Hand-over note after the customer visit

The customer is a small firm that builds vehicles to order for police and army bomb squads. They want a tracked bomb disposal robot with an arm, a claw and disruptors, driven by radio from out of sight. They expect to sell 25 a year, one or two per squad, and repair them themselves.

What they need:
- Doorways and lifts: at most 750 mm wide, and 1.2 m long over the tracks.
- Mass: 130 kg ready for work, tools included.
- Ground: 80 mm clearance, a 30° ramp with a load in the claw, 0.8 m/s on the flat.
- Arm: lift 16 kg at 1 m ahead of the tracks, reach 2.2 m high, grip things up to 180 mm wide.
- Tools: three certified disruptors stay mounted while the claw works. Two are a recoilless pair, 54 mm in diameter and 2.15 kg each. The third has a 22 mm barrel, is 558 mm long, weighs 1.9 kg and kicks with 44 N s. The squad must be able to put either the claw or the pair close to the target while the other stays back.
- Power: 24 V, about 300 W on average for 2 hours. It is charged with the hull shut, so any battery gas must be vented to EN 62485-2. The battery must come within reach without taking the arm off.
- Weather: outdoors all year, rain and mud, no wading.
- Safety: someone standing beside it must be able to cut all drives by hand.
- The squad trails a line behind the robot, which must stay out of the tracks.

Money: 30,000 euros for parts and labour each, without disruptors. They have no budget for large tooling.

---

**What the doorway, the reach and the shot ask for**

Three cases size the robot. The first is 16 kg in the claw with the arm stretched forward. The second is the ramp: 166 kg with its load needs 166 × 9.81 × sin 30° = 814 N, plus about 140 N of drag. The third is the barrel's kick of 44 N s.

**Tracks inside 750 mm**

A turret would aim the arm, but it adds a large bearing, height and mass. The tracks can turn the whole robot instead. With 0.7 friction under 711 mm of track, that takes about 0.7 × 1,630 × 0.711 / 4 = 203 N m, or 370 N a side at 548 mm between track centres.

A moulded track needs a mould 2.4 m round for 50 belts a year, which the price rules out. I use 6 mm plied belting, 127 wide, with bonded rubber cleats and riveted steel guides. Bought pneumatic wheels run inside it. Their free radius is 158.75 and the belt's is 154, so pumping them up tensions the belt and no tensioner is needed. A hinge pin opens the belt for repair.

**One motor a side**

Six wheel motors would cost more and need six controller channels. One 600 W worm gearmotor a side gives 42 N m at 111 rpm. A 13 to 26 tooth chain doubles the torque to about 80 N m after losses, and further chains link the three axles. At the belt's 157 mm radius, two sides pull 160 / 0.157 = 1,019 N, against 954 N on the ramp. Speed is 55.5 rpm, or 0.91 m/s.

The first chain carries 42 / 0.0265 = 1.6 kN. Each motor slides back 8 mm on a draw bolt to take up wear. Each 25 mm axle turns in two 6205 bearings, 67 mm apart, in a flanged housing.

**Lifting over the front axle**

The lower arm is 715 mm long. With the forearm run out, the pads are 1,437 mm beyond the elbow. Stretched forward, the load hangs 2.14 m from the shoulder and asks 336 N m. I allow 30 kg for the forearm with its tools and 15 kg for the lower arm, which brings the shoulder to about 760 N m and the elbow to about 390 N m.

Geared motors in the joints would be wide, and most kinds need brakes. Self-locking screw actuators hold without power:

- Shoulder: two of 4 kN on a 193 mm lever give 1,540 N m in this pose. The lever falls to 167 mm with the arm 5° past upright, where gravity asks less.
- Elbow: two of 6 kN give 617 N m here and 595 N m at the other end of travel.

The lower arm is two milled 6061 beams, 25 mm thick, joined by a cross plate. Plate lugs under it carry both pairs of actuators. Spring pins take their thrust off the screws.

**Two telescopes, so that one can stay back**

A single boom with a tool changer would leave either claw or disruptors behind. Two parallel telescopes, 230 mm apart, each run out 450 mm. The right one carries the claw, the left one the recoilless pair.

Each is a 25 mm tube sliding in a 34 mm tube of 7075, driven by a Tr12x3 screw rated 1 kN. Pointing steeply up, payload, claw and tube weigh about 235 N; guide friction comes on top.

The claw's sliding tube is 42CrMo4 steel. Run out and loaded, it bends about 5 mm over its free 500 mm; aluminium would bend three times as far. The left tube carries less, so it stays aluminium and saves 0.7 kg.

**A claw that holds wide objects**

The payload asks 16 × 9.81 × 0.205 = 32 N m of the wrist, and the claw's own weight a little more; its gearmotor gives 50. Roll has 15 N m, enough for 16 kg hanging 95 mm off centre. A screw pulls a bronze nut and closes both fingers through links. Its 3.7 kN becomes 300 N at each pad: 1,850 × 16 / 98. The pads swivel, so they lie flat, and they open to 202 mm.

The camera head pans, and the zoom camera inside it tilts, on 3 N m worm drives. About 3 kg standing 60 mm off the post asks 1.8 N m.

**Letting the barrel move**

Clamped hard, the barrel would pass its whole kick into the forearm almost at once. Free to slide, about 2.0 kg of barrel and fittings would carry 44² / (2 × 2.0) = 484 J, which leaves a bought damper of 500 J only 3 % in hand. So the yoke that joins barrel and damper is a turned steel collar of 0.53 kg, 0.5 kg more than a plain aluminium one. The breech's shoulder pushes it back, so it cannot slip, and the energy falls to 44² / (2 × 2.5) = 387 J. The damper stops that in 75 mm at a mean of 5.2 kN, and is rated 8 kN and 500 J. It sits in an ear of a forearm block, so the tube clamps guide the barrel and stop only its gentle return.

**Batteries as ballast, and their gas**

Lithium cells would be lighter. Two 35 Ah lead batteries are cheaper, and the arm needs a counterweight. The payload tips with 16 × 9.81 × 1.36 = 213 N m about the front axle; 22 kg of battery 0.595 m behind it gives back 128 N m. They ride in a rear drawer that runs out 380 mm and unplugs itself.

Charging calls for 0.05 × 12 × 8 × 35 / 1,000 = 0.168 m³/h of air, hence 28 × 0.168 = 4.7 cm² of opening. Three hooded vents in the hull's highest space give 5.4 cm² for the way out. The 28 floor holes of 5 mm would give 5.5 cm² for the way in, but mud can clog them, so three more hooded vents in the rear panel, 5.4 cm² again, let the air in.

**Shapes for 25 a year**

The hull, lids and boxes are laser-cut and folded 5052, which welds and bends well; this asks for plain bends and room for nuts. Lugs, cheeks and clamps are cut from 6061 plate, so each is one flat outline, most with holes drilled in their edges. Axles and their housings are turned. Milling is kept for parts too thick to laser-cut cleanly, such as the arm's beams, the forearm's blocks and the wrist's housings. The two actuator gaiters are the one moulding, and a small one.

Foam gaskets 3 mm thick, squeezed to 2 mm, keep out rain; under the screwed lids, spacers set the squeeze.

**Cables that follow the arm**

Trunk cables run outside with loops at shoulder and elbow. Coiled cords in thin tubes follow the telescopes. The wrist motors have their own drivers, so six cores serve all three and the claw camera. The grip motor's single leads lie 90 mm along the roll axis to share out the twist.

**Order of assembly and service**

Weld and coat the hull; fit axles, motors and chains; then controller, lift actuators, battery drawer and deck. The lower arm and rails follow, then wheels and tracks. The forearm is built on a bench and pinned on, then barrel, wrist, disruptors and camera head. Once its cable ties are cut, the bay lid slides out sideways under the arm to reach the hull board and its fuses.

**Check against the brief**

- Width and length: met, 679 mm over the track pins and 1,071 mm.
- Mass: missed. I estimate 150 kg, still to be weighed. Lead batteries are part of the price. With no battery at all it would still weigh 128 kg, so the buyer must say whether 150 kg will do.
- Clearance: met, 99 mm under the bolt heads.
- Ramp: missed so far, as tipping is open and the arm's safe reach on slopes must still be worked out. A tilt sensor on the hull board lets the control enforce that reach. The pull has only 7 % in hand over an assumed drag, and is to be tested.
- Speed: met, 0.91 m/s.
- 16 kg at 1 m: the joints are strong enough, and full reach is 1.18 m. Stability is to be tested. I expect it to stand, but to tip if it brakes from 0.4 m/s, so the control must hold it to 0.2 m/s, by firmware that is still to be written.
- Height and grip: met, 2.56 m and 202 mm.
- Tools: met for mounting, as all three stay on and either telescope works alone. The damper has 29 % of energy in hand, 500 J over 387 J, and the shot is to be tested. The barrel may fire only with the claw drawn in and the camera head within 90° of straight ahead. The pair's nozzles blow to the rear, so the angles at which they clear the cords and the camera head have to be worked out.
- Radio: not shown. A radio for data, sound and video and six cameras are aboard, but the operator's station isn't in the model, and the range has to be agreed with the buyer and tried out of sight.
- Two hours: missed in frost, otherwise to be tested. 600 Wh is 71 % of the nominal 840 Wh, about what lead gives at this rate. In frost it gives less and will fall short, and larger batteries do not fit the drawer. A charged spare pair goes along, if the buyer accepts driving back to change it.
- Venting: the openings are large enough, 5.4 cm² in and 5.4 cm² out against 4.7 cm², even with the floor holes clogged. The standard also keeps sparking parts about 190 mm from where gas leaves the battery. Contactor, fuses and key switch stand nearer than that to the rear battery's lid, so they are ignition-protected types; that their protection covers hydrogen is to be checked with the makers. The hull board's blade fuses lie right above the batteries and have no such protection, so the key must be off while charging, which leaves that board dead. The charger must be switched off before its plug or the drawer is pulled.
- Battery access: met with the arm on. The drawer runs out 380 mm, and the far battery reaches 343 mm into the hull.
- Rain: to be tested. The floor holes rule out wading.
- Stop: missed on the left side. On the right, a button on the radio box opens the main contactor. From the left one has to reach the key switch on the rear panel, which does the same. A second button must go on the left side, in series with the first. A holder clear of the arm and of the horn's mouth, and the way of its lead into the stop circuit, have to be worked out.
- Trailed line: a sprung mast holds its hook 0.96 m up; to be tested.
- Price: not costed. Lead batteries, bought wheels and actuators, belting tracks and folded sheet serve it. Parts and hours must be added up against the 30,000 euros before release.
- Own repair: not shown; changing a belt, a chain and a drive motor is to be tried in the customer's workshop.

**Open points**

The model that follows is still without the left stop button, and without the firmware that must enforce the limits on speed, reach and firing.

- Release waits for that button and firmware, for the arm's safe reach on slopes, for the angles at which the pair may fire and for the makers' word that the ignition-protected parts are safe in hydrogen.
- It also waits for the buyer's word on mass, winter running and radio range, and for the costing.

design.py (build123d, millimetres) builds the pieces and their assembly, and ends with product, the parts list, where each made piece names the folder of its shop programs. Part 1 of 6:

FILE: design.py
"""Six-wheel tracked bomb disposal robot with a twin-beam arm, two extenders, claw and tool mounts.

x is to the robot's right, y forward, z up; the origin lies on the floor under the rear axle.
On each link y runs along it and z stands square to it, toward its back.
"""
import math
from collections import defaultdict
from contextlib import contextmanager

from build123d import *

X, Y, Z = Vector(1, 0, 0), Vector(0, 1, 0), Vector(0, 0, 1)
CUT = Mode.SUBTRACT
SIDES = (-1, 1)
HAND = {-1: "left", 1: "right"}


def polar(r, degrees):
    return r * math.cos(math.radians(degrees)), r * math.sin(math.radians(degrees))


def bolt_circle(d, count, start=45):
    return [polar(d / 2, start + k * 360 / count) for k in range(count)]


def both(*points):
    """Each point and its image on the other side."""
    return [(s * p[0], *p[1:]) for p in points for s in SIDES]


# Threads
PITCH = {3: 0.5, 4: 0.7, 5: 0.8, 6: 1, 8: 1.25, 10: 1.5, 12: 1.75, 16: 2}
CLEAR = {3: 3.4, 4: 4.5, 5: 5.5, 6: 6.6, 8: 9, 10: 11}
CLINCH = {4: (5.4, 7.9, 2), 5: (6.4, 8.7, 2), 6: (8.7, 11, 4)}  # hole, body, height
SEAT_FIT, BUSH_FIT, PLUG_FIT = 0.015, 0.06, 0.5  # how tight bearing seats (N7), nose bushes and rubber plugs are
SEAT_FLOAT, SLIT_W = 0.2, 4.6  # end play of a pair of bearings on their spacer; width of a milled slit
RIVET_HOLE, STANDOFF_HOLE, STANDOFF_H = 4.1, 4.2, 8

# Wheels and tracks
CHAIN_P, ROLLER_D, CHAIN_H, TOOTH_W = 12.7, 8.51, 11.8, 7.2  # ISO 606 08B-1
AXLE_PITCH, AXLE_Z = 28 * CHAIN_P, 180
AXLES = {"rear": 0, "middle": AXLE_PITCH, "front": 2 * AXLE_PITCH}
TRACK_X, BELT_W, BELT_T, BELT_R = 274, 127, 6, 154
CLEATS, CLEAT_H, CLEAT_FOOT, CLEAT_TIP = 38, 20, 28, 10
GUIDE_W, GUIDE_T, GUIDE_SPAN, GUIDE_H = 16, 1.5, 120, 60
TRACK_RIVETS, TRACK_RIVET_HOLE = [31 * (k - 1.5) for k in range(4)], 5.2
BELT_RUN = 4 * AXLE_PITCH + 2 * math.pi * (BELT_R + BELT_T / 2)
JOINT_AT, JOINT_ROOM = 1363, 34  # along the belt from the top of the rear wheel; what the joint adds to one pitch
LACING_T, LACING_L, LACING_GAP, LACING_LOOPS, LACING_PIN = 0.8, 18, 5, 5, 4  # its length and the belt's end count from the pin
TYRE_R, TYRE_W, RIM_R, RIM_LIP_R, RIM_W, DISC_X = 158.75, 112, 76, 86, 98, 286  # the belt squeezes the tyres; at 1 bar they tension it to 0.9 kN
WHEEL_BOLTS = bolt_circle(70, 4)

# Drive train
AXLE_D, AXLE_END, BEARING_X = 25, 118.5, (160, 227)
HUB_KEY_X, HUB_KEY_L, SPROCKET_KEY_L = 267, 32, 36
SPROCKET_X, SPROCKET_W = (118, 138), 20
HOUSING_PILOT, HOUSING_FLATS, HOUSING_BOLTS, HOUSING_PAD = 62, 72, bolt_circle(82, 4), 40
MOTOR_TEETH, WHEEL_TEETH, LINK_TEETH = 13, 26, 16
DRIVE_CENTRES = 101.4
MOTOR_Y, MOTOR_X, GEARBOX_W = AXLES["front"] - DRIVE_CENTRES, 56, 96
GEARBOX_BOLTS = both((30, -30), (30, 30))
MOUNT_BOLTS, TAKE_UP = both((32, -28), (32, 28)), (-8, 2)  # 8 takes up 3.4 % of chain wear
DRAW_X, DRAW_BACK, DRAW_LUG_Y = 114, 56, (515, 529)
SHOE_Y, SHOE_Z, SHOE_BOLTS, SHOE_W, SHOE_STEP = (178, 435), 126, (-14, 14), 47, 10
SHOE_LADDER = [SHOE_Z + (k + 0.5) * SHOE_STEP for k in range(5)]  # 50 of lift takes up 15 of chain
ANCHOR_BEAM = (60, 25)

# Hull
HULL_X, HULL_T, DECK_T = 173, 4, 3
INNER_X = HULL_X - HULL_T
REAR_Y, HEEL_Y, BRIDGE_Y, BAY_Y, SEAM_Y, KINK_Y, FRONT_Y = -97, -20, -35, 185, 480, 510, 820
FLOOR_Z, HEEL_Z, DECK_Z, BAY_Z, BRIDGE_Z = 105, 135, 355, 400, 445
NOSE_SLOPE, LID_T, GASKET_T, GASKET_GAP = 13.5, 2, 3, 2
PANEL_Y, PANEL_Z = REAR_Y - GASKET_GAP - DECK_T, (135, 402)
COVER_SEAT, LEDGE_W, LEDGE_L = LID_T + GASKET_GAP, 12, 314
OPENING_X, BAY_OPENING, DECK_OPENING = 144, (-16, 160), (208, 460)
BAY_SCREWS = both((154, -10), (154, 72), (154, 154), (52, -25), (52, 170))
DECK_SCREWS = both((154, 215), (154, 340), (154, 470), (30, 198), (52, 470))
COVERS = {"Bay": (BAY_Z, BAY_SCREWS), "Deck": (DECK_Z, DECK_SCREWS)}
TOP_LATCH_X, FRONT_LATCH_X, FRONT_LATCH_Z, REAR_LATCH_Y, REAR_LATCH_Z = 124, 112, 252, -91, (345, 216)
LATCH_RIVETS, KEEPER_RIVETS, STRIKE_RIVETS = both((10.5, -30)), both((13, 13)), (144, 156)
HATCH_Z, HATCH_STUDS = 202, both((52, -24), (52, 24))
DRAWER_BOLTS = [(x, z) for x in (-84, 127) for z in (181, 214, 240)]
KEY_SWITCH, PANEL_RIVETS = (-110, 309), [(25, 344), (114, 344)]
*VENTS, CHARGE_SOCKET = [(x, 422) for x in (-78, -26, 26, 78)]  # in the front of the shoulder bridge, the hull's highest room
INLETS = [(x, 264) for x in (-40, 0, 40)]  # in the rear panel, above the fuse hatch
DECK_SOCKETS, SOCKET_Z = (-125, 0, 125), 373
NOSE_BOLTS, NOSE_SCREWS = both((73, 135), (73, 159)), both((73, 122))
NOSE_CAMERA = 215  # down the slope from the kink
SLOT_Y, SLOT_L, SLOT_W, SLOT_PLATE, SLOT_SCREWS = 292, 136, 36, (-34, 34, -79, 79, 5), both((28, -70), (28, 0), (28, 70))
GAITER_T, GAITER_FOOT, GAITER_NECK, GAITER_CLIP_W = 1.5, (-46, 60), 12, 7
GAITER_FOLDS, FOLD_PITCH, FOLD_SLOPE = 4, 15, 35
GAITER_SEAT, HATCH_GASKET_T, HATCH_GAP, DRAINS = 1.25, 2, 1.7, both((95, 290), (95, 770))
DRAIN_HOLES = [(0, 0)] + bolt_circle(20, 6, 0)  # mud can clog them, so the air that carries off the batteries' gas has its own inlets
BAY_WALL_SCREW = (62, 376)
BRIDGE_UNITS = {"Rear camera": (46, -66), "Microphone": (-46, -66)}
TRUNK_GLAND = (107, -66)
BRIDGE_SCREWS = [(x + s * 33, y) for x, y in BRIDGE_UNITS.values() for s in SIDES]

# Inside the hull
RAIL_T = 8
DRAWER_X, DRAWER_Z = 104, 144
SLIDE_Y, SLIDE_Z, SLIDE_L, SLIDE_T, SLIDE_WEB, SLIDE_TRAVEL = -90, 252, 356, 12.7, 1.5, 380  # 14 inch slides
SLIDE_SCREWS, SLIDE_PILLARS = [(y, 0) for y in (60, 180, 300)], [(y, 0) for y in (20, 150, 330)]
PILLAR_L = INNER_X - DRAWER_X - SLIDE_T
DOCK_Y, DOCK_L, DOCK_H, DOCK_BLOCK_H, DOCK_POLES = 296, 24, 30, 40, both((14, 19))  # where the drawer's plug meets its socket
DOCK_SCREWS = {s: both((16, s * DOCK_L / 2)) for s in SIDES}
BATTERY, BATTERY_Y, STRAP_Y = (195, 130, 160), (51, 181), (-31, 263)  # BCI group U1
FUSE_AT, CONTACTOR_AT, SWITCHGEAR_H, SWITCHGEAR_SCREWS = (-38, -66), (38, -66), 58, both((30, 0))
BUS_BAR, BUS_BAR_HOLES = (15, 2), both((24, 0))
CONTROLLER_Y, CONTROLLER_H, CONTROLLER_SCREWS = 370, 34, both((40, -40), (40, 40))
BEARER, BEARER_Z, TRAY_Y, TRAY_Z, TRAY_MOUNTS = (20, 6), 326, 75, 342, both((120, -65), (120, 65))
HULL_BOARD_Y = 58
ACTUATOR_BOARD, BRIDGE_BOARD, BOARD_T, BOARD_EDGE = (190, 84), (150, 70), 1.6, 5

# Rails and what they carry
RAIL_D, RAIL_WALL, RAIL_X, RAIL_Y, RAIL_Z, RAIL_TIP = 20, 1.5, 318, -122, 427, 720
SLEEVE_X, RAIL_BOLTS = (82, 170), both((97, RAIL_Z), (117, RAIL_Z))
CRUSH_D, CRUSH_BORE, CRUSH_L = 10, 7, {"Rail": 40, "Mast": 25, "Whip": RAIL_D}  # welded in round the bolts
POST, POST_Y, POST_BOLTS = 25, 528, (295, 325)
GUSSET_T, GUSSET_BOLTS = 4, [(268, -98), (268, -62)]
MAST_X, MAST_D, MAST_BASE, MAST_SPRING, MAST_GRIP, MAST_ROD = -107, 13, 122, 106, 14, 322
MAST_LEAN = 3.8
WHIP_X, WHIP_L = -270, 1188
RADIO_BOX, RADIO_AT = (190, 120, 58), (230, -52, 590)
RADIO_SCREWS, MODEM_SCREWS, AERIAL_AT, RADIO_GLAND = (-70, 0, 70), both((25, 0)), (-32, 29), (32, 29)
RADIO_PLUG, EARTH_SCREW, RADIO_BLANKS = (-49, 656), (-61, 479), {"Large blanking plug": (20, [59]), "Blanking plug": (16, [-26, -63])}
STOP_BUTTON = (64, 32)  # on the radio box's outer face, 275 above the track
RADIO_BRACKET_T = 6

# Folded boxes
BOX_T, BOX_END_T, BOX_LIP, BOX_SCREW, LID_SPACER_D = 1.5, 3, 17, 10.5, 7

# Lower arm
SHOULDER, SHOULDER_ANGLE, SHOULDER_RANGE = (-72, 422), 74, (10, 95)
ARM_L, ARM_END_R, ARM_BACK, BEAM_X, BEAM_T = 715, 16, 68, 148, 25
PIVOT_D, BUSH_D, BUSH_FLANGE = 20, 23, 1.5
BRACKET_X, BRACKET_BOLTS, PIN_LOCK_X = 123.5, [(-11, -38), (11, -38)], 128.5
BRACKET_W, BRACKET_Z, SHIM_T, BRACKET_GAP = 42, (-50, 17), 1, 1
PLATE_T, CROSS_Y, CROSS_W = 12, 321, 110
CROSS_Z = ARM_BACK - PLATE_T
BEAM_SCREWS, LUG_SCREWS, ARM_BOX_SCREWS = (-38, 0, 38), (-36, 0, 36), both((115, -28), (115, 28))
BEAM_PINS, LUG_PINS = (-19, 19), (-18, 18)  # spring pins take the actuators' thrust off the screws
ARM_BOX, ARM_LID_SCREWS, PILLAR_X = (350, 122, 56), (-160, -80, 0, 80, 160), 165
ARM_GLANDS = {"arm in": (140, -1), "left elbow": (-86, 1), "arm out": (-25, 1), "right elbow": (86, 1)}  # place, wall
ARM_END_SCREWS = both((37, 47))
TIE_BAR_Y = 120

# Lift actuators
ACT_X, EYE_D, EYE_R, FORK_W, FORK_DEPTH = 60, 12, 13, 24, 28
ANCHOR, LIFT_EYE, ELBOW_FOOT, CRANK_EYE = (505, 165), (240, 7), (385, 18), (70, -54)
LIFT_TUBE_D, LIFT_NOSE, PANCAKE_D, WORM_OFFSET = 30, (398, 414), 108, 24

# Forearm
ELBOW_ANGLE, ELBOW_RANGE = -27, (-120, -10)
TUBE_X, TUBE_Z, TUBE_D, TUBE_BORE, TUBE_Y = 115, 50, 34, 28, (-150, 692)
SLIDER_D, SLIDER_BORE, SLIDER_L, SLIDER_IN, STROKE, TIP_BOLT = 25, 19, 690, 750, 450, 17
RUN_OUT = {-1: STROKE, 1: 0}
LEAD, LEAD_SCREW_L = 3, SLIDER_IN + STROKE - SLIDER_L - TUBE_Y[0] + 25  # Tr12x3
NOSE_BUSH_D, NOSE_BUSH_L, TIP_PIN, NUT_PIN = 30, 40, 8, 8
GUIDE_KEY_Y, GUIDE_KEY_L, KEYWAY_FLOOR = 672, 20, 1.85 - SLIDER_D / 2
KEYWAY_Y = [GUIDE_KEY_Y - SLIDER_IN - STROKE / 2 + s * (STROKE + GUIDE_KEY_L - 5) / 2 for s in SIDES]
BLOCK_Y, BLOCK_T, BLOCK_H, BLOCK_SCREWS = (-60, 30, 190, 275), 28, 30, (-7, 7)
CHEEK_X, CHEEK_T, CHEEK_TOP, CHEEK_SCREW_Z, CHEEK_PIN_Z = 120.7, 10, 25.5, 18, 7
SLIT_AT, PINCH_X, FOOT_X = (83, 2), 91.5, 103
FORE_BOX, FORE_BOX_Y, FORE_LID_SCREWS, FORE_BOX_BOLTS = (170, 106, 52), 260, (-65, 0, 65), (-45, -22, 22, 45)
FORE_GLANDS = {"forearm in": (30, -1), "head": (0, -1), "extenders": (-30, -1), "sight": (-55, 1), "wrist": (-22, 1), "tools": (22, 1)}
CORD_TUBE_D, CORD_TUBE_BORE, CORD_X = 25, 22, (35, 63)
CORD_TUBE_Y = {-1: (337, 582), 1: (367, 662)}
CORD_CLAMP_Y = {-1: (350, 555), 1: (400, 616)}
BARREL_AT, BARREL_D, BARREL_Y, BARREL_CLAMP_Y, CLAMP_T = (36, 42), 22, (290, 848), (430, 590), 12  # the breech ends clear of the hood's sweep
CLAMP_SCREW, BARREL_PINCH, SIGHT_Z = 23, 28, 62
YOKE_BORE, SPIGOT_D, BREECH_Y, BARREL_BUSH_D, BARREL_BOX, BARREL_BOX_SCREWS = 20, 19.9, (310, 410), 25, (233, 12), both((15, 0))
YOKE_COLLAR = (54, 34.2, 33)  # outside, bore round the breech, and how far it reaches over the breech
RECOIL, DAMPER_D, DAMPER_HOLE, DAMPER_L, DAMPER_ROD_D, DAMPER_DROP = 75, 25, 25.5, 150, 10, 19
BUFFER_L, DAMPER_Y = BARREL_CLAMP_Y[0] - CLAMP_T / 2 - BREECH_Y[1], BLOCK_Y[2] + BLOCK_T / 2
ANCHOR_BACK, ANCHOR_LEG, CORD_SOCKET_L, CORD_PLUG_L, CORD_FLANGE = 36, 23, 6, 18, 3

# Wrist and claw
WRIST_Y, WRIST_R, WRIST_W, WRIST_TAIL = 40, 32, 36, 72
WRIST_LUG, WRIST_SLIT, WRIST_PINCH = 26, 16, [(-66, -19.5), (-49.5, -19.5)]
PITCH_W, PITCH_SCREWS, DISC_SCREWS = 48, bolt_circle(53, 4), bolt_circle(42, 6, 0)
CLAW_AT, ROLL_BOX, ROLL_Y, ROLL_GEAR_T, GRIP_L = (-79, -58), 64, (-66, 30), 32, 95
HANGER_SCREWS, ROLL_SCREWS, HOOD_SCREWS = both((10, -24), (10, 24)), both((23, -23), (23, 23)), [(-18, -9), (-18, 3)]
CLAW_Y, CLAW_BASE, CLAW_GAP, CLAW_SCREWS, GRIP_SCREWS = 40, 10, 16.6, both((25, 0)), both((11.5, -4.5), (11.5, 4.5))
FINGER_AT, FINGER_T, FINGER_CRANK, PAD_AT = (28, 99), 12, (17, 200), (-16, 98)
PAD_D, FACING_T, FINGER_PIN_HOLE = 46, 2, 5.98
PAD_BACK, PAD_FACE, PAD_BOSS, PAD_SLOT, PAD_RANGE = 6, 10, 24, 14, (-5, 71)  # from the pad's pin
FINGER_OPEN, FINGER_RANGE, LINK_L, NUT_PIN_X = 13, (0, 68), 24, 12
CLAW_CAMERA = (60, 46)
GRIP_TWIST_L = 90  # the grip motor's leads lie this far along the roll axis

# Disruptor mount
TOOL_PIVOT, TOOL_PITCH, TOOL_T = 22, -39, 10
TWIN_X, TWIN_Z, TWIN_D, TWIN_CLAMP_Y, TWIN_SCREWS = 39, -30, 54, 186, (-14, 14)
TOOL_CAMERA, TWIN_PINCH = (40, 28), 79

# Camera head
PAN_Y, PAN_PLATE_T, POST_WINDOW, HOOD_H, HOOD_RAKE = 75, 4, 36, 80, -4
HEAD_SCREWS, PAN_PLATE_X = both((14, -12), (14, 24)), 36
HOOD_X, HOOD_Y, HOOD_Z, HOOD_T = 84, (-222, 103), (-58, 53), 1.5
HOOD_SIDE_SCREWS, BEZEL_SCREWS = [(y, -26) for y in (-180, -100, -20)], [(66, 2), (66, 30)]
HOOD_ROOF_SCREWS, HOOD_REAR_SCREW = [(-58, -20), (-30, -10)], [(0, 34)]
BEZEL_Y, ZOOM_X, ZOOM_SCREWS, TILT_FOOT = 82, -17, both((16, 0)), [(48, -75), (48, 10)]
TILT_X, TILT_AT, POST_SCREWS, POST_FLAT = 12, (56, -4), (-28, 20), (18, 108)
FLOOD_AT, SPOT_AT, HOOD_CAP_Y = (-40, 84), (40, 40), -130
LAMP_FEET, FLOOD_LEAD = both((16, 0)), (-6, 22)


# Features that many pieces share

def work_plane(axis, at):
    """Square to x it shows (y, z), to y (x, z), to z (x, y)."""
    return {"x": Plane.YZ.offset(at), "y": Plane.XZ.offset(-at), "z": Plane.XY.offset(at)}[axis]


def raise_outline(axis, a, b, corners, mode):
    """Extrudes from a to b an outline of corners, each one point or the three points of an arc."""
    with BuildSketch(work_plane(axis, min(a, b))) as sketch:
        with BuildLine():
            for here, after in zip(corners, corners[1:] + corners[:1]):
                if len(here) == 3:
                    ThreePointArc(*here)
                if (here[-1] - after[0]).length > 1e-6:
                    Line(here[-1], after[0])
        make_face()
    extrude(sketch.sketch, amount=abs(b - a), dir={"x": X, "y": Y, "z": Z}[axis], mode=mode)


def rounded(points):
    """The corners of a polygon; a third number rounds that corner."""
    corners = []
    for k, p in enumerate(points):
        here = Vector(*p[:2])
        if len(p) == 2:
            corners.append([here])
            continue
        u, v = ((Vector(*points[i % len(points)][:2]) - here).normalized() for i in (k - 1, k + 1))
        half = math.acos(u.dot(v)) / 2
        reach = p[2] / math.tan(half)
        corners.append([here + u * reach, here + (u + v).normalized() * (p[2] / math.sin(half) - p[2]), here + v * reach])
    return corners


def prism(axis, a, b, points, mode=Mode.ADD):
    raise_outline(axis, a, b, rounded(points), mode)


def mirrored(half):
    """The whole outline from its right half."""
    return half + [(-p[0], *p[1:]) for p in reversed(half)]


def lobed(axis, a, b, circles, mode=Mode.ADD):
    """The outline of a band led anticlockwise round circles (u, v, r); a negative r is a hollow."""
    normals = []
    for (u, v, r), (u2, v2, r2) in zip(circles, circles[1:] + circles[:1]):
        normals.append(math.degrees(math.atan2(v2 - v, u2 - u) - math.acos((r - r2) / math.hypot(u2 - u, v2 - v))))
    corners = []
    for k, (u, v, r) in enumerate(circles):
        turn = (normals[k] - normals[k - 1]) % 360 - 360 * (r < 0)
        corners.append([Vector(u, v) + Vector(*polar(r, normals[k - 1] + turn * f)) for f in ((0, 0.5, 1) if r else (0,))])
    raise_outline(axis, a, b, corners, mode)


def pad(axis, a, b, u0, u1, v0, v1, r, mode=Mode.ADD):
    """A rectangle with round corners, extruded."""
    prism(axis, a, b, [(u0, v0, r), (u1, v0, r), (u1, v1, r), (u0, v1, r)], mode)


def slot(axis, a, b, start, end, width, mode=CUT):
    lobed(axis, a, b, [(*start, width / 2), (*end, width / 2)], mode)


def block(x0, x1, y0, y1, z0, z1, mode=Mode.ADD):
    with Locations(((x0 + x1) / 2, (y0 + y1) / 2, (z0 + z1) / 2)):
        Box(abs(x1 - x0), abs(y1 - y0), abs(z1 - z0), mode=mode)


def bosses(axis, a, b, d, points=((0, 0),), mode=Mode.ADD):
    plane = work_plane(axis, (a + b) / 2)
    with Locations(*[plane.location * Pos(p[0], p[1]) for p in points]):
        Cylinder(d / 2, abs(b - a), mode=mode)


def holes(axis, a, b, d, points=((0, 0),)):
    bosses(axis, a, b, d, points, CUT)


def hexagon(axis, a, b, flats, at=(0, 0), mode=Mode.ADD):
    prism(axis, a, b, [(at[0] + u, at[1] + v) for u, v in bolt_circle(flats / math.cos(math.pi / 6), 6, 0)], mode)


def mouths(axis, face, toward, points):
    """Places on a face, with z pointing into the metal."""
    flip = (toward < face) != (axis == "y")
    return [work_plane(axis, face).location * Pos(p[0], p[1]) * Rot(180 * flip, 0, 0) for p in points]


def tapped(axis, face, floor, d, points=((0, 0),)):
    """Blind threads from face to floor; the tap drill goes three pitches deeper and leaves its point."""
    depth, core, low = abs(floor - face), (d - PITCH[d]) / 2, (Align.CENTER, Align.CENTER, Align.MIN)
    with Locations(*mouths(axis, face, floor, points)):
        Cylinder(d / 2, depth, align=low, mode=CUT)
        Cylinder(core, depth + 3 * PITCH[d], align=low, mode=CUT)
        with Locations((0, 0, depth + 3 * PITCH[d])):
            Cone(core, 0, 0.6 * core, align=low, mode=CUT)


def countersunk(axis, face, back, d, points=((0, 0),)):
    """Holes for ISO 10642 heads."""
    holes(axis, face, back, CLEAR[d], points)
    with Locations(*mouths(axis, face, back, points)):
        Cone(1.12 * d, 0, 1.12 * d, align=(Align.CENTER, Align.CENTER, Align.MIN), mode=CUT)


def spun(points, at=(0, 0, 0), along=Z, mode=Mode.ADD):
    """Revolves a half section of (radius, height) corners about an axis."""
    frame, corners = Plane(at, z_dir=along), rounded(points)
    with BuildSketch(Plane(at, x_dir=frame.x_dir, z_dir=-frame.y_dir)) as sketch:
        with BuildLine():
            for here, after in zip(corners, corners[1:] + corners[:1]):
                if len(here) == 3:
                    ThreePointArc(*here)
                if (here[-1] - after[0]).length > 1e-6:
                    Line(here[-1], after[0])
        make_face()
    revolve(sketch.sketch, Axis(at, along), mode=mode)


def turned(start, outside, inside=(), edge=0.5, at=(0, 0, 0), along=Z):
    """A turned body from steps (diameter, where it ends), with lead-in chamfers; grooves stay sharp."""
    def skin(steps, sign):
        points, z = [], start
        spans = [end - begin for begin, (_, end) in zip([start] + [s[1] for s in steps], steps)]
        for k, (d, end) in enumerate(steps):
            broken = [edge and spans[k] > 2 * edge and (not 0 <= i < len(steps) or sign * (d - steps[i][0]) > 3 * edge and spans[i] > 1.5) for i in (k - 1, k + 1)]
            points += [(d / 2 - sign * edge, z), (d / 2, z + edge)] if broken[0] else [(d / 2, z)]
            points += [(d / 2, end - edge), (d / 2 - sign * edge, end)] if broken[1] else [(d / 2, end)]
            z = end
        return points
    spun(skin(outside, 1) + (skin(inside, -1)[::-1] if inside else [(0, outside[-1][1]), (0, start)]), at, along)


def folded(axis, a, b, t, path, inside=None):
    """Sheet of thickness t on the left of a path; each bend's inside radius is t unless given."""
    r = inside or t
    ways = [(Vector(*q) - Vector(*p)).normalized() for p, q in zip(path, path[1:])]
    near, far = [], []
    for k, p in enumerate(path):
        u, v = ways[max(k - 1, 0)], ways[min(k, len(ways) - 1)]
        q = Vector(*p) + Z.cross(u + v) * (t / (1 + u.dot(v)))
        radii = ((), ()) if k in (0, len(ways)) else ((r + t,), (r,)) if u.cross(v).Z > 0 else ((r,), (r + t,))
        near.append((*p, *radii[0]))
        far.append((q.X, q.Y, *radii[1]))
    prism(axis, a, b, near + far[::-1])


def shifted(points, du, dv):
    return [(p[0] + du, p[1] + dv) for p in points]


def lid_screws(size, places):
    return [(x, s * (size[1] / 2 - BOX_SCREW)) for x in places for s in SIDES]


def board_holes(size):
    return both(*[(size[0] / 2 - BOARD_EDGE, s * (size[1] / 2 - BOARD_EDGE)) for s in SIDES]) + [(0, s * (size[1] / 2 - BOARD_EDGE)) for s in SIDES]


def camera_feet(size):
    return [(0, s * (size / 2 + 6)) for s in SIDES]


def open_box(size, screws, glands):
    """A channel that is open toward +z, with a lip on each wall for the lid's gasket and clinch nuts."""
    x, y, h, t = size[0] / 2 - BOX_END_T, size[1] / 2, size[2] - GASKET_GAP, BOX_T
    folded("x", -x, x, t, [(BOX_LIP - y, h), (-y, h), (-y, 0), (y, 0), (y, h), (y - BOX_LIP, h)])
    holes("z", h - t, h, CLINCH[4][0], lid_screws(size, screws))
    for place, wall in glands.values():
        holes("y", wall * y, wall * (y - t), 16.3, [(place, size[2] / 2)])


def box_end(size, d=0, points=()):
    """Welded tight on the channel and dressed flush; its top edge carries the gasket from lip to lip."""
    with BuildPart() as end:
        pad("x", -BOX_END_T / 2, BOX_END_T / 2, -size[1] / 2, size[1] / 2, 0, size[2] - GASKET_GAP, 2 * BOX_T)
        if points:
            holes("x", -BOX_END_T, BOX_END_T, d, points)
    return end.part


def box_gasket(size, screws):
    """A closed ring. Spacers in its holes let the lid's screws squeeze it by a third."""
    x, y = size[0] / 2, size[1] / 2
    with BuildPart() as gasket:
        pad("z", 0, GASKET_T, -x, x, -y, y, 2)
        pad("z", 0, GASKET_T, 5.5 - x, x - 5.5, BOX_LIP + 1 - y, y - BOX_LIP - 1, 4, CUT)
        holes("z", 0, GASKET_T, LID_SPACER_D + 0.2, lid_screws(size, screws))
    return gasket.part


# Hull

def nose_z(y, below=0):
    """Height of the sloping lid at y, or of a plane that far under it."""
    return DECK_Z - (y - KINK_Y) * math.tan(math.radians(NOSE_SLOPE)) - below / math.cos(math.radians(NOSE_SLOPE))


AXLE_POINTS = [(y, AXLE_Z) for y in AXLES.values()]
HOUSING_POINTS = [p for axle in AXLE_POINTS for p in shifted(HOUSING_BOLTS, *axle)]
NOSE = Pos(0, KINK_Y, DECK_Z) * Rot(-NOSE_SLOPE, 0, 0)
LID_FRONT = FRONT_Y + LID_T + 3


def make_hull_side():
    half, low, high = HULL_T / 2, DECK_Z - COVER_SEAT, BAY_Z - COVER_SEAT
    with BuildPart() as side:
        prism("x", -half, half, [(REAR_Y, HEEL_Z), (HEEL_Y, FLOOR_Z, 8), (FRONT_Y, FLOOR_Z, 8), (FRONT_Y, nose_z(FRONT_Y, COVER_SEAT)), (KINK_Y, low),
                                 (BAY_Y, low), (BAY_Y, high, 6), (BRIDGE_Y, high), (BRIDGE_Y, BRIDGE_Z, 5), (REAR_Y, BRIDGE_Z, 5)])
        holes("x", -half, half, HOUSING_PILOT + 0.5, AXLE_POINTS)
        holes("x", -half, half, CLEAR[6], HOUSING_POINTS + shifted(SLIDE_PILLARS, SLIDE_Y, SLIDE_Z))
        holes("x", -half, half, PIVOT_D + 0.6, [SHOULDER])
        holes("x", -half, half, CLEAR[10], shifted(BRACKET_BOLTS, *SHOULDER))
        holes("x", -half, half, CLINCH[6][0], [(POST_Y, z) for z in POST_BOLTS])
        holes("x", -half, half, CLINCH[5][0], [BAY_WALL_SCREW])
        holes("x", -half, half, RIVET_HOLE, [(REAR_LATCH_Y - v, z + u) for z in REAR_LATCH_Z for u, v in LATCH_RIVETS])
    return side.part


def make_hull_floor():
    top = FLOOR_Z + HULL_T
    with BuildPart() as floor:
        folded("x", -INNER_X, INNER_X, HULL_T, [(REAR_Y, HEEL_Z), (HEEL_Y, FLOOR_Z), (FRONT_Y, FLOOR_Z), (FRONT_Y, nose_z(FRONT_Y, LID_T + GASKET_GAP))])
        holes("z", FLOOR_Z, top, CLEAR[4], shifted(DOCK_SCREWS[1], 0, DOCK_Y))
        holes("z", FLOOR_Z, top, CLEAR[5], shifted(CONTROLLER_SCREWS, 0, CONTROLLER_Y))
        for x, y in both(*shifted(MOUNT_BOLTS, MOTOR_X, MOTOR_Y)):  # each motor mount slides on its own, and covers its slots
            slot("z", FLOOR_Z, top, *[(x, y + shift) for shift in TAKE_UP], CLEAR[6])
        holes("z", FLOOR_Z, top, 5, [p for drain in DRAINS for p in shifted(DRAIN_HOLES, *drain)])
        holes("y", FRONT_Y - HULL_T, FRONT_Y, CLEAR[6], NOSE_BOLTS)
        holes("y", FRONT_Y - HULL_T, FRONT_Y, CLEAR[4], NOSE_SCREWS)
        holes("y", FRONT_Y - HULL_T, FRONT_Y, RIVET_HOLE, both(*shifted(LATCH_RIVETS, FRONT_LATCH_X, FRONT_LATCH_Z)))
    return floor.part


def make_shoulder_bridge():
    half, foot = BRACKET_X - BRACKET_GAP, 385
    with BuildPart() as bridge:
        folded("x", -half, half, DECK_T, [(BRIDGE_Y, BAY_Z - COVER_SEAT), (BRIDGE_Y, BRIDGE_Z), (REAR_Y, BRIDGE_Z), (REAR_Y, foot)])
        block(-INNER_X, INNER_X, REAR_Y, REAR_Y + DECK_T, foot, BRIDGE_Z - 9)
        holes("y", REAR_Y, REAR_Y + DECK_T, CLINCH[6][0], RAIL_BOLTS)
        holes("z", BRIDGE_Z - DECK_T, BRIDGE_Z, CLINCH[4][0], BRIDGE_SCREWS)
        holes("z", BRIDGE_Z - DECK_T, BRIDGE_Z, 16.3, [TRUNK_GLAND])
        holes("y", BRIDGE_Y - DECK_T, BRIDGE_Y, 20.3, VENTS + [CHARGE_SOCKET])
    return bridge.part


CORNER_Y = SHOULDER[0] + BRACKET_W / 2 + BRACKET_GAP


def make_top_frame():
    """Welded in all round: the seat of both covers' gaskets, and the wall for the deck sockets."""
    low, high = DECK_Z - COVER_SEAT, BAY_Z - COVER_SEAT
    with BuildPart() as frame:
        folded("x", -INNER_X, INNER_X, DECK_T, [(KINK_Y - 1, low), (BAY_Y, low), (BAY_Y, high), (CORNER_Y, high)])
        block(BRACKET_GAP - BRACKET_X, BRACKET_X - BRACKET_GAP, CORNER_Y, BRIDGE_Y - DECK_T, high - DECK_T, high, CUT)
        pad("z", low - DECK_T, low, -LEDGE_L / 2, LEDGE_L / 2, SEAM_Y + 8, KINK_Y + 10, 5, CUT)
        for z, opening, screws in ((high, BAY_OPENING, BAY_SCREWS), (low, DECK_OPENING, DECK_SCREWS)):
            pad("z", z - DECK_T, z, -OPENING_X, OPENING_X, *opening, 8, CUT)
            holes("z", z - DECK_T, z, CLINCH[5][0], screws)
        holes("y", BAY_Y - DECK_T, BAY_Y, 20.3, [(x, SOCKET_Z) for x in DECK_SOCKETS])
    return frame.part


def make_corner_plate():
    """Shuts the end of the bridge ahead of the shoulder bracket."""
    with BuildPart() as plate:
        prism("x", -DECK_T / 2, DECK_T / 2, [(CORNER_Y, BAY_Z - COVER_SEAT), (BRIDGE_Y, BAY_Z - COVER_SEAT), (BRIDGE_Y, BRIDGE_Z, 6), (CORNER_Y, BRIDGE_Z)])
    return plate.part


def make_lid_ledge():
    """Widens a wall's edge under the nose lid's gasket."""
    with BuildPart() as ledge:
        block(-LEDGE_L / 2, LEDGE_L / 2, -LEDGE_W / 2, LEDGE_W / 2, -HULL_T, 0)
    return ledge.part


def make_anchor_beam():
    """Takes the thrust of the lift actuators into the hull sides."""
    y, z = ANCHOR_BEAM[0] / 2, ANCHOR_BEAM[1] / 2
    with BuildPart() as beam:
        block(-INNER_X, INNER_X, -y, y, -z, z)
        block(-INNER_X, INNER_X, HULL_T - y, y - HULL_T, HULL_T - z, z - HULL_T, CUT)
        holes("y", y - HULL_T, y, 5)  # vent
    return beam.part


def make_anchor_lug():
    drop = FLOOR_Z + HULL_T + ANCHOR_BEAM[1] - ANCHOR[1]
    with BuildPart() as lug:
        lobed("x", -PLATE_T / 2, PLATE_T / 2, [(-24, drop, 0), (24, drop, 0), (0, 0, EYE_R)])
        holes("x", -PLATE_T, PLATE_T, EYE_D)
    return lug.part


def make_draw_lug():
    """Takes a motor chain's pull, through the draw bolt, into the anchor beam."""
    (rear, front), foot = DRAW_LUG_Y, FLOOR_Z + HULL_T + ANCHOR_BEAM[1] - AXLE_Z
    with BuildPart() as lug:
        prism("x", -PLATE_T / 2, PLATE_T / 2, [(front - 44, foot), (front, foot), (front, 10, 3), (rear, 10, 3), (rear, -10, 6)])
        holes("y", rear, front, CLEAR[6])
    return lug.part


def make_tray_bearer():
    with BuildPart() as bearer:
        block(-INNER_X, INNER_X, -BEARER[0] / 2, BEARER[0] / 2, 0, BEARER[1])
        holes("z", 0, BEARER[1], 4, both((TRAY_MOUNTS[1][0], 0)))
    return bearer.part


def make_deck():
    with BuildPart() as deck:
        pad("z", -LID_T, 0, -HULL_X, HULL_X, BAY_Y + DECK_T, SEAM_Y - 0.5, 2)
        holes("z", -LID_T, 0, CLEAR[5] + 0.5, DECK_SCREWS)
        for s in SIDES:
            pad("z", -LID_T, 0, s * ACT_X - SLOT_W / 2, s * ACT_X + SLOT_W / 2, SLOT_Y - SLOT_L / 2, SLOT_Y + SLOT_L / 2, 12, CUT)
        holes("z", -LID_T, 0, CLINCH[4][0], both(*shifted(SLOT_SCREWS, ACT_X, SLOT_Y)))
        holes("z", -LID_T, 0, RIVET_HOLE, both(*shifted(LATCH_RIVETS, TOP_LATCH_X, SEAM_Y)))
    return deck.part


def make_bay_lid():
    """Comes off with the arm in place, and opens the way to the hull board and its fuses."""
    with BuildPart() as lid:
        pad("z", -LID_T, 0, -HULL_X, HULL_X, BRIDGE_Y + 1, BAY_Y, 2)
        holes("z", -LID_T, 0, CLEAR[5] + 0.5, BAY_SCREWS)
    return lid.part


def cover_gasket(rear, front, opening, screws):
    """A closed ring. Washers in its holes let the screws squeeze it by a third."""
    with BuildPart() as gasket:
        pad("z", 0, GASKET_T, 2 - HULL_X, HULL_X - 2, rear, front, 2)
        pad("z", 0, GASKET_T, -OPENING_X, OPENING_X, *opening, 8, CUT)
        pad("z", 0, GASKET_T, -LEDGE_L / 2, LEDGE_L / 2, SEAM_Y + 8, KINK_Y + 10, 5, CUT)
        holes("z", 0, GASKET_T, 10.2, screws)
    return gasket.part


def make_bay_gasket():
    return cover_gasket(BRIDGE_Y + 1, BAY_Y - 2 * DECK_T, BAY_OPENING, BAY_SCREWS)


def make_deck_gasket():
    """It runs on under the seam and the nose lid's rear edge, and meets the lid's own gasket."""
    return cover_gasket(BAY_Y + DECK_T, KINK_Y, DECK_OPENING, DECK_SCREWS)


def make_slot_plate():
    """Clamps the gaiter's flange on the deck."""
    with BuildPart() as plate:
        pad("z", 0, 2, *SLOT_PLATE)
        pad("z", 0, 2, -22, 22, 12 - SLOT_L / 2, SLOT_L / 2 - 4, 20, CUT)
        holes("z", 0, 2, CLEAR[4], SLOT_SCREWS)
    return plate.part


LIFT_WAY = (Vector(0, *SHOULDER) + Vector(0, *LIFT_EYE).rotate(Axis.X, SHOULDER_ANGLE) - Vector(0, *ANCHOR)).normalized()
GAITER_TOP = Vector(0, ANCHOR[0] - SLOT_Y, ANCHOR[1] - DECK_Z) + LIFT_WAY * LIFT_NOSE[0]


def gaiter_skin(wall):
    """A neck on the actuator's tube, oval folds that grow toward the deck, and a hood over the slot."""
    down, r, slope = Plane(GAITER_TOP, x_dir=LIFT_WAY.cross(X), z_dir=-LIFT_WAY), LIFT_TUBE_D / 2 + GAITER_T, math.radians(FOLD_SLOPE)
    rear, front = (down.to_local_coords(Y * y).X for y in GAITER_FOOT)
    with BuildPart() as skin:
        with BuildSketch(down) as neck:
            Circle((LIFT_TUBE_D - PLUG_FIT) / 2 + wall)
        extrude(neck.sketch, amount=GAITER_NECK)
        for k in range(GAITER_FOLDS):
            share = (k + 1) / (GAITER_FOLDS + 1)
            centre = down.from_local_coords((share * (rear + front) / 2, 0, GAITER_NECK + (k + 0.5) * FOLD_PITCH))
            for s in SIDES:
                with BuildSketch(Plane(centre, x_dir=down.x_dir, z_dir=LIFT_WAY * s)) as crest:
                    SlotCenterToCenter(share * (front - rear - 2 * r), 2 * (r + wall / math.cos(slope)) + FOLD_PITCH * math.tan(slope))
                extrude(crest.sketch, amount=FOLD_PITCH / 2 + wall, taper=FOLD_SLOPE)
        with BuildSketch(down.offset(GAITER_NECK + GAITER_FOLDS * FOLD_PITCH - wall)) as hood, Locations(((rear + front) / 2, 0)):
            SlotCenterToCenter(front - rear - 2 * r, 2 * (r + wall))
        extrude(hood.sketch, amount=SLOT_L)
        split(bisect_by=Plane.XY)
    return skin.part


def make_actuator_gaiter():
    """Shuts a deck slot. Its folds let the neck follow the actuator's swing."""
    outside, inside = gaiter_skin(GAITER_T), gaiter_skin(0)
    with BuildPart() as gaiter:
        pad("z", 0, GAITER_T, *SLOT_PLATE)
        add(outside)
        add(inside, mode=CUT)
        holes("z", 0, GAITER_T, CLEAR[4], SLOT_SCREWS)
    return gaiter.part


def make_nose_lid():
    """Drawn on its slope, from the kink."""
    def flat(y, z):
        p = (NOSE.inverse() * Pos(0, y, z)).position
        return p.Y, p.Z
    end, half, lip = flat(LID_FRONT, nose_z(LID_FRONT))[0], HULL_X + 0.5 + LID_T, 22
    with BuildPart() as lid:
        folded("x", 2 * LID_T - half + 1, half - 2 * LID_T - 1, LID_T, [flat(LID_FRONT, FRONT_LATCH_Z + 1), (end, 0), (0, 0), flat(SEAM_Y + 0.5, DECK_Z)])
        folded("y", 42, end - 6, LID_T, [(half, -lip), (half, 0), (-half, 0), (-half, -lip)])
        holes("z", -LID_T, 0, CLINCH[4][0], shifted(camera_feet(48), 0, NOSE_CAMERA))
        holes("z", -LID_T, 0, 14, [(0, NOSE_CAMERA)])
        rivets = [Pos(x, y, DECK_Z) for x, y in both(*shifted(KEEPER_RIVETS, TOP_LATCH_X, SEAM_Y))]
        rivets += [Pos(x, LID_FRONT, z) * Rot(90, 0, 0) for x, z in both(*shifted(KEEPER_RIVETS, FRONT_LATCH_X, FRONT_LATCH_Z))]
        with Locations(*[NOSE.inverse() * at for at in rivets]):
            Cylinder(RIVET_HOLE / 2, 3 * LID_T, mode=CUT)
    return lid.part


def make_lid_gasket():
    with BuildPart() as gasket:
        prism("z", -GASKET_T, 0, mirrored([(LEDGE_L / 2, 304, 4), (LEDGE_L / 2, 1), (HULL_X - 2.5, 1), (HULL_X - 2.5, 318)]))
    return gasket.part


def make_rear_panel():
    with BuildPart() as panel:
        pad("y", 0, DECK_T, -HULL_X, HULL_X, *PANEL_Z, 3)
        pad("y", 0, DECK_T, -42, 42, HATCH_Z - 30, HATCH_Z + 30, 6, CUT)
        holes("y", 0, DECK_T, 5, shifted(HATCH_STUDS, 0, HATCH_Z))
        holes("y", 0, DECK_T, CLEAR[6], DRAWER_BOLTS)
        holes("y", 0, DECK_T, 20.3, [KEY_SWITCH] + INLETS)
        holes("y", 0, DECK_T, RIVET_HOLE, both(*[(x, z) for x in STRIKE_RIVETS for z in REAR_LATCH_Z]) + PANEL_RIVETS)
    return panel.part


def make_panel_gasket():
    with BuildPart() as gasket:
        pad("y", 0, GASKET_T, -HULL_X, HULL_X, *PANEL_Z, 3)
        pad("y", 0, GASKET_T, 7 - HULL_X, HULL_X - 7, PANEL_Z[0] + 7, 388, 3, CUT)
    return gasket.part


def make_fuse_hatch():
    with BuildPart() as hatch:
        pad("y", -2, 0, -68, 68, -40, 40, 3)
        holes("y", -2, 0, CLEAR[5], HATCH_STUDS)
    return hatch.part


def make_hatch_gasket():
    with BuildPart() as gasket:
        pad("y", 0, HATCH_GASKET_T, -66, 66, -38, 38, 3)
        pad("y", 0, HATCH_GASKET_T, -42, 42, -30, 30, 6, CUT)
        holes("y", 0, HATCH_GASKET_T, CLEAR[5], HATCH_STUDS)
    return gasket.part


def make_latch_strike():
    with BuildPart() as strike:
        prism("y", -3, 0, [(136, -10, 4), (HULL_X - 4, -10), (HULL_X, -6), (HULL_X + 11, -6, 2), (HULL_X + 11, 6, 2), (HULL_X, 6), (HULL_X - 4, 10), (136, 10, 4)])
        holes("y", -3, 0, RIVET_HOLE, [(x, 0) for x in STRIKE_RIVETS])
    return strike.part


# Drive train. Along an axle, z is the distance from the robot's middle.

def make_bearing_rail():
    low, high, (rear, front) = FLOOR_Z + 11, AXLE_Z + 46, (ANCHOR[0] + s * (ANCHOR_BEAM[0] / 2 + 8) for s in SIDES)
    with BuildPart() as rail:
        prism("x", -RAIL_T / 2, RAIL_T / 2, [(-HOUSING_PAD, low + 18, 8), (0, low), (rear, low), (rear, 142, 6), (front, 142, 6), (front, low),
                                             (AXLES["front"] + HOUSING_PAD, low, 8), (AXLES["front"] + HOUSING_PAD, high, 12), (-HOUSING_PAD, high, 12)])
        for start, end, sill in ((HOUSING_PAD, SHOE_Y[0] - 24, 128), (SHOE_Y[0] + 24, AXLES["middle"] - HOUSING_PAD, 128), (SHOE_Y[1] + 24, front, 154),
                                 (front + 12, AXLES["front"] - HOUSING_PAD, 128)):
            pad("x", -RAIL_T, RAIL_T, start, end, sill, high - 12, 12, CUT)
        holes("x", -RAIL_T, RAIL_T, HOUSING_PILOT + 0.3, AXLE_POINTS)
        holes("x", -RAIL_T, RAIL_T, 6, HOUSING_POINTS + [(y + k, z) for y in SHOE_Y for k in SHOE_BOLTS for z in SHOE_LADDER])
    return rail.part


def make_axle_housing():
    """Seats for two 6205 bearings and a 38 x 52 x 7 seal; waisted between them."""
    inner, outer = BEARING_X
    with BuildPart() as housing:
        turned(inner, [(HOUSING_PILOT, HULL_X), (98, HULL_X + 8), (62, outer + 24)], [(52 - SEAT_FIT, inner + 15), (46, outer), (52 - SEAT_FIT, outer + 24)])
        spun([(27, HULL_X + 12), (32, HULL_X + 12), (32, outer - 4), (27, outer - 4)], mode=CUT)
        with Locations((0, 0, HULL_X + 4)), PolarLocations(HOUSING_FLATS / 2 + 10, 4):
            Box(20, HOUSING_FLATS, 8, mode=CUT)
        holes("z", HULL_X, HULL_X + 8, CLEAR[6], HOUSING_BOLTS)
    return housing.part


HUB_KEYWAY, SPROCKET_KEYWAY = [HUB_KEY_X + s * (HUB_KEY_L / 2 - 4) for s in SIDES], (AXLE_END - 4, AXLE_END + SPROCKET_KEY_L)


def make_stub_axle():
    """DIN 6885 keyways. Two square-ended keys run through both sprockets: 73 MPa at a track's rated torque."""
    inner, outer = BEARING_X
    with BuildPart() as axle:
        turned(AXLE_END, [(AXLE_D, inner + 15), (30, outer), (AXLE_D, DISC_X), (13, DISC_X + 4), (16, DISC_X + 29)])
        spun([(15, inner + 18), (15, outer - 3), (AXLE_D / 2, outer - 8), (AXLE_D / 2, inner + 23)], mode=CUT)  # waisted between the bearings' collars
        slot("y", AXLE_D / 2 - 4, AXLE_D, *[(0, z) for z in HUB_KEYWAY], 8)
        for s in SIDES:
            slot("y", s * (AXLE_D / 2 - 4), s * AXLE_D, *[(0, z) for z in SPROCKET_KEYWAY], 8)
        tapped("z", AXLE_END, AXLE_END + 20, 8)
    return axle.part


def make_bearing_spacer():
    with BuildPart() as ring:
        turned(0, [(33, 2)], [(AXLE_D + 0.2, 2)], edge=0)
    return ring.part


def make_rear_axle_spacer():
    """Stands in for the rear axle's second sprocket, and clears the keys."""
    with BuildPart() as ring:
        turned(0, [(40, SPROCKET_W)], [(AXLE_D + 0.2, SPROCKET_W)])
        block(-4, 4, -AXLE_D / 2 - 3.3, AXLE_D / 2 + 3.3, 0, SPROCKET_W, CUT)
    return ring.part


def make_wheel_hub():
    start = BEARING_X[1] + 17
    with BuildPart() as hub:
        turned(start, [(38, DISC_X - 8), (88, DISC_X), (39.9, DISC_X + 4)], [(AXLE_D, DISC_X + 4)])
        block(-4, 4, 0, AXLE_D / 2 + 3.3, start, DISC_X + 4, CUT)
        holes("z", DISC_X - 8, DISC_X, 8, WHEEL_BOLTS)
    return hub.part


def make_motor_mount():
    """A cradle for one gearbox; the tall cheek is on the sprocket's side."""
    face, low = GEARBOX_W / 2 + HULL_T, FLOOR_Z + HULL_T - AXLE_Z
    with BuildPart() as mount:
        folded("y", -42, 42, HULL_T, [(-face, -20), (-face, low), (face, low), (face, 40)])
        slot("x", 0, face, (0, 0), (0, 60), 36)
        holes("x", -face, face, CLEAR[6], GEARBOX_BOLTS)
        holes("z", low, low + HULL_T, CLINCH[6][0], MOUNT_BOLTS)
    return mount.part


def make_draw_block():
    """Sits on the gearbox's two rear bolts, beside the chain's line of pull, and is tapped for the draw bolt."""
    low, high = GEARBOX_BOLTS[::2]
    with BuildPart() as bar:
        lobed("x", -PLATE_T / 2, PLATE_T / 2, [(*low, 7), (0, 0, -35), (*high, 7), (6 - DRAW_BACK, 6, 6), (6 - DRAW_BACK, -6, 6)])
        holes("x", -PLATE_T, PLATE_T, CLEAR[6], [low, high])
        holes("y", -DRAW_BACK, 0, 6)
    return bar.part


def make_motor_rest():
    with BuildPart() as rest:
        folded("x", -88, 88, DECK_T, [(0, FLOOR_Z + 2 * HULL_T), (0, AXLE_Z), (-32, AXLE_Z)])
        holes("y", -DECK_T, 0, CLINCH[6][0], NOSE_BOLTS)
        holes("y", -DECK_T, 0, CLINCH[4][0], NOSE_SCREWS)
    return rest.part


def pitch_radius(teeth):
    return CHAIN_P / 2 / math.sin(math.pi / teeth)

def make_chain_shoe():
    """Its slots span one step of the ladder of holes in the bearing rail."""
    top = AXLE_Z - pitch_radius(LINK_TEETH) - CHAIN_H / 2 - SHOE_Z
    with BuildPart() as shoe:
        prism("x", -SHOE_W / 2, SHOE_W / 2, mirrored([(28, -13, 2), (28, top - 9, 2), (12, top, 20)]))
        for y in SHOE_BOLTS:
            slot("x", -SHOE_W, SHOE_W, (y, -SHOE_STEP / 2), (y, SHOE_STEP / 2), 7)
    return shoe.part


# Tracks

def track_place(station):
    """A place on the belt's inner face, z outward; stations are measured along the belt from its joint."""
    straight, mid = 2 * AXLE_PITCH, BELT_R + BELT_T / 2
    half, run = divmod((JOINT_AT + station) % BELT_RUN, BELT_RUN / 2)
    turn = math.degrees(max(run - straight, 0) / mid)
    return Rot(180 * half, 0, 0) * Pos(0, min(run, straight) - AXLE_PITCH, 0) * Rot(-turn, 0, 0) * Pos(0, 0, BELT_R)


CLEAT_PITCH = (BELT_RUN - JOINT_ROOM) / CLEATS
GUIDE_STATIONS, CLEAT_STATIONS = ([JOINT_ROOM / 2 + (k + phase) * CLEAT_PITCH for k in range(CLEATS)] for phase in (0.25, 0.75))


def make_track_belt():
    """An open strip, as it lies round the tyres."""
    with BuildPart() as belt:
        slot("x", -BELT_W / 2, BELT_W / 2, (-AXLE_PITCH, 0), (AXLE_PITCH, 0), 2 * (BELT_R + BELT_T), Mode.ADD)
        slot("x", -BELT_W / 2, BELT_W / 2, (-AXLE_PITCH, 0), (AXLE_PITCH, 0), 2 * BELT_R)
        with Locations(track_place(0)):
            Box(BELT_W, 2 * LACING_GAP, 3 * BELT_T, mode=CUT)
        with Locations(*[track_place(k) * Pos(x, 0, BELT_T / 2) for k in GUIDE_STATIONS for x in TRACK_RIVETS]):
            Cylinder(TRACK_RIVET_HOLE / 2, 2 * BELT_T, mode=CUT)
    return belt.part


CLEAT_SECTION = mirrored([(CLEAT_FOOT / 2, 0), (CLEAT_FOOT / 2, 2), (CLEAT_TIP / 2 + 3, 5, 4), (CLEAT_TIP / 2, CLEAT_H, 3)])


def make_track_cleat():
    with BuildPart() as cleat:
        prism("x", -BELT_W / 2, BELT_W / 2, CLEAT_SECTION)
    return cleat.part


def make_tyre_guide():
    half = GUIDE_SPAN / 2
    with BuildPart() as guide:
        folded("y", -GUIDE_W / 2, GUIDE_W / 2, GUIDE_T, [(half, -GUIDE_H), (half, 0), (-half, 0), (-half, -GUIDE_H)], inside=2.5)
        holes("z", -GUIDE_T, 0, TRACK_RIVET_HOLE, [(x, 0) for x in TRACK_RIVETS])
    return guide.part


# Battery drawer and electronics

def make_slide_pillar():
    """Carries a slide from the hull's side, above the chains."""
    with BuildPart() as pillar:
        turned(0, [(20, PILLAR_L)])
        tapped("z", 0, 11, 5)
        tapped("z", PILLAR_L, PILLAR_L - 15, 6)
    return pillar.part


def make_socket_block():
    with BuildPart() as stand:
        block(-23, 23, DOCK_L / 2 - 10, DOCK_L / 2 + 10, 0, DOCK_BLOCK_H)
        holes("z", 0, DOCK_BLOCK_H, CLEAR[4], DOCK_SCREWS[1])
    return stand.part


def make_battery_tray():
    half, face, t, top = DRAWER_X, PANEL_Y + DECK_T, DECK_T, SLIDE_Z + 12 - DRAWER_Z
    with BuildPart() as tray:
        folded("y", face + 12, STRAP_Y[1] + 9, t, [(-half, top), (-half, 0), (half, 0), (half, top)])
        folded("z", 24, top, t, [(-half, face + 20), (-half, face), (-72, face)])
        folded("z", 24, top, t, [(half - t, face + 20), (half - t, face), (138, face)])
        pad("z", 0, t, -30, 30, STRAP_Y[1], DOCK_Y - 1, 4)
        for y in BATTERY_Y:
            pad("x", -half, half, y - 52, y + 52, 24, top - 28, 12, CUT)
            pad("z", 0, t, -70, 70, y - 42, y + 42, 12, CUT)
        holes("y", face, face + t, CLINCH[6][0], shifted(DRAWER_BOLTS, 0, -DRAWER_Z))
        holes("z", 0, t, CLINCH[5][0], TRAY_SCREWS)
        holes("z", 0, t, CLEAR[4], shifted(DOCK_SCREWS[-1], 0, DOCK_Y))
        holes("x", -half, half, CLEAR[4], shifted(SLIDE_SCREWS, SLIDE_Y, SLIDE_Z - DRAWER_Z))
    return tray.part


TRAY_SCREWS = [(0, y) for y in STRAP_Y] + shifted(SWITCHGEAR_SCREWS, *FUSE_AT) + shifted(SWITCHGEAR_SCREWS, *CONTACTOR_AT)


def make_battery_strap():
    rear, front, high = BATTERY_Y[0] - BATTERY[1] / 2 - 0.5, BATTERY_Y[1] + BATTERY[1] / 2 + 0.5, BATTERY[2]
    with BuildPart() as strap:
        folded("x", -15, 15, 2, [(STRAP_Y[0] - 9, 0), (rear, 0), (rear, high), (front, high), (front, 0), (STRAP_Y[1] + 9, 0)])
        holes("z", 0, 2, CLEAR[5] + 0.5, [(0, y) for y in STRAP_Y])
    return strap.part


def make_bus_bar():
    """From the main fuse to the contactor: 2.5 A/mm2 at 74 A."""
    with BuildPart() as bar:
        slot("z", 0, BUS_BAR[1], *BUS_BAR_HOLES, BUS_BAR[0], Mode.ADD)
        holes("z", 0, BUS_BAR[1], CLEAR[6], BUS_BAR_HOLES)
    return bar.part


def make_electronics_tray():
    with BuildPart() as tray:
        pad("z", 0, 2, -132, 132, -77, 77, 8)
        pad("z", 0, 2, -78, 78, HULL_BOARD_Y - TRAY_Y - 26, HULL_BOARD_Y - TRAY_Y + 26, 8, CUT)
        holes("z", 0, 2, CLEAR[4], TRAY_MOUNTS)
        holes("z", 0, 2, STANDOFF_HOLE, shifted(board_holes(ACTUATOR_BOARD), 0, HULL_BOARD_Y - TRAY_Y))
    return tray.part


# Rail frame and its fittings

def mitre(at, normal):
    """Saws off what lies beyond a plane."""
    split(bisect_by=Plane(at, z_dir=normal), keep=Keep.BOTTOM)


def make_rear_rail():
    with BuildPart() as rail:
        bosses("x", -RAIL_X - 20, RAIL_X + 20, RAIL_D)
        holes("x", -RAIL_X - 20, RAIL_X + 20, RAIL_D - 2 * RAIL_WALL)
        for s in SIDES:
            mitre((s * RAIL_X, 0, 0), (s, 1, 0))
        holes("y", -RAIL_D, RAIL_D, CRUSH_D + 0.1, shifted(RAIL_BOLTS, 0, -RAIL_Z))
        holes("z", -RAIL_D, RAIL_D, CRUSH_D + 0.1, [(MAST_X, 0), (WHIP_X, 0)])
    return rail.part
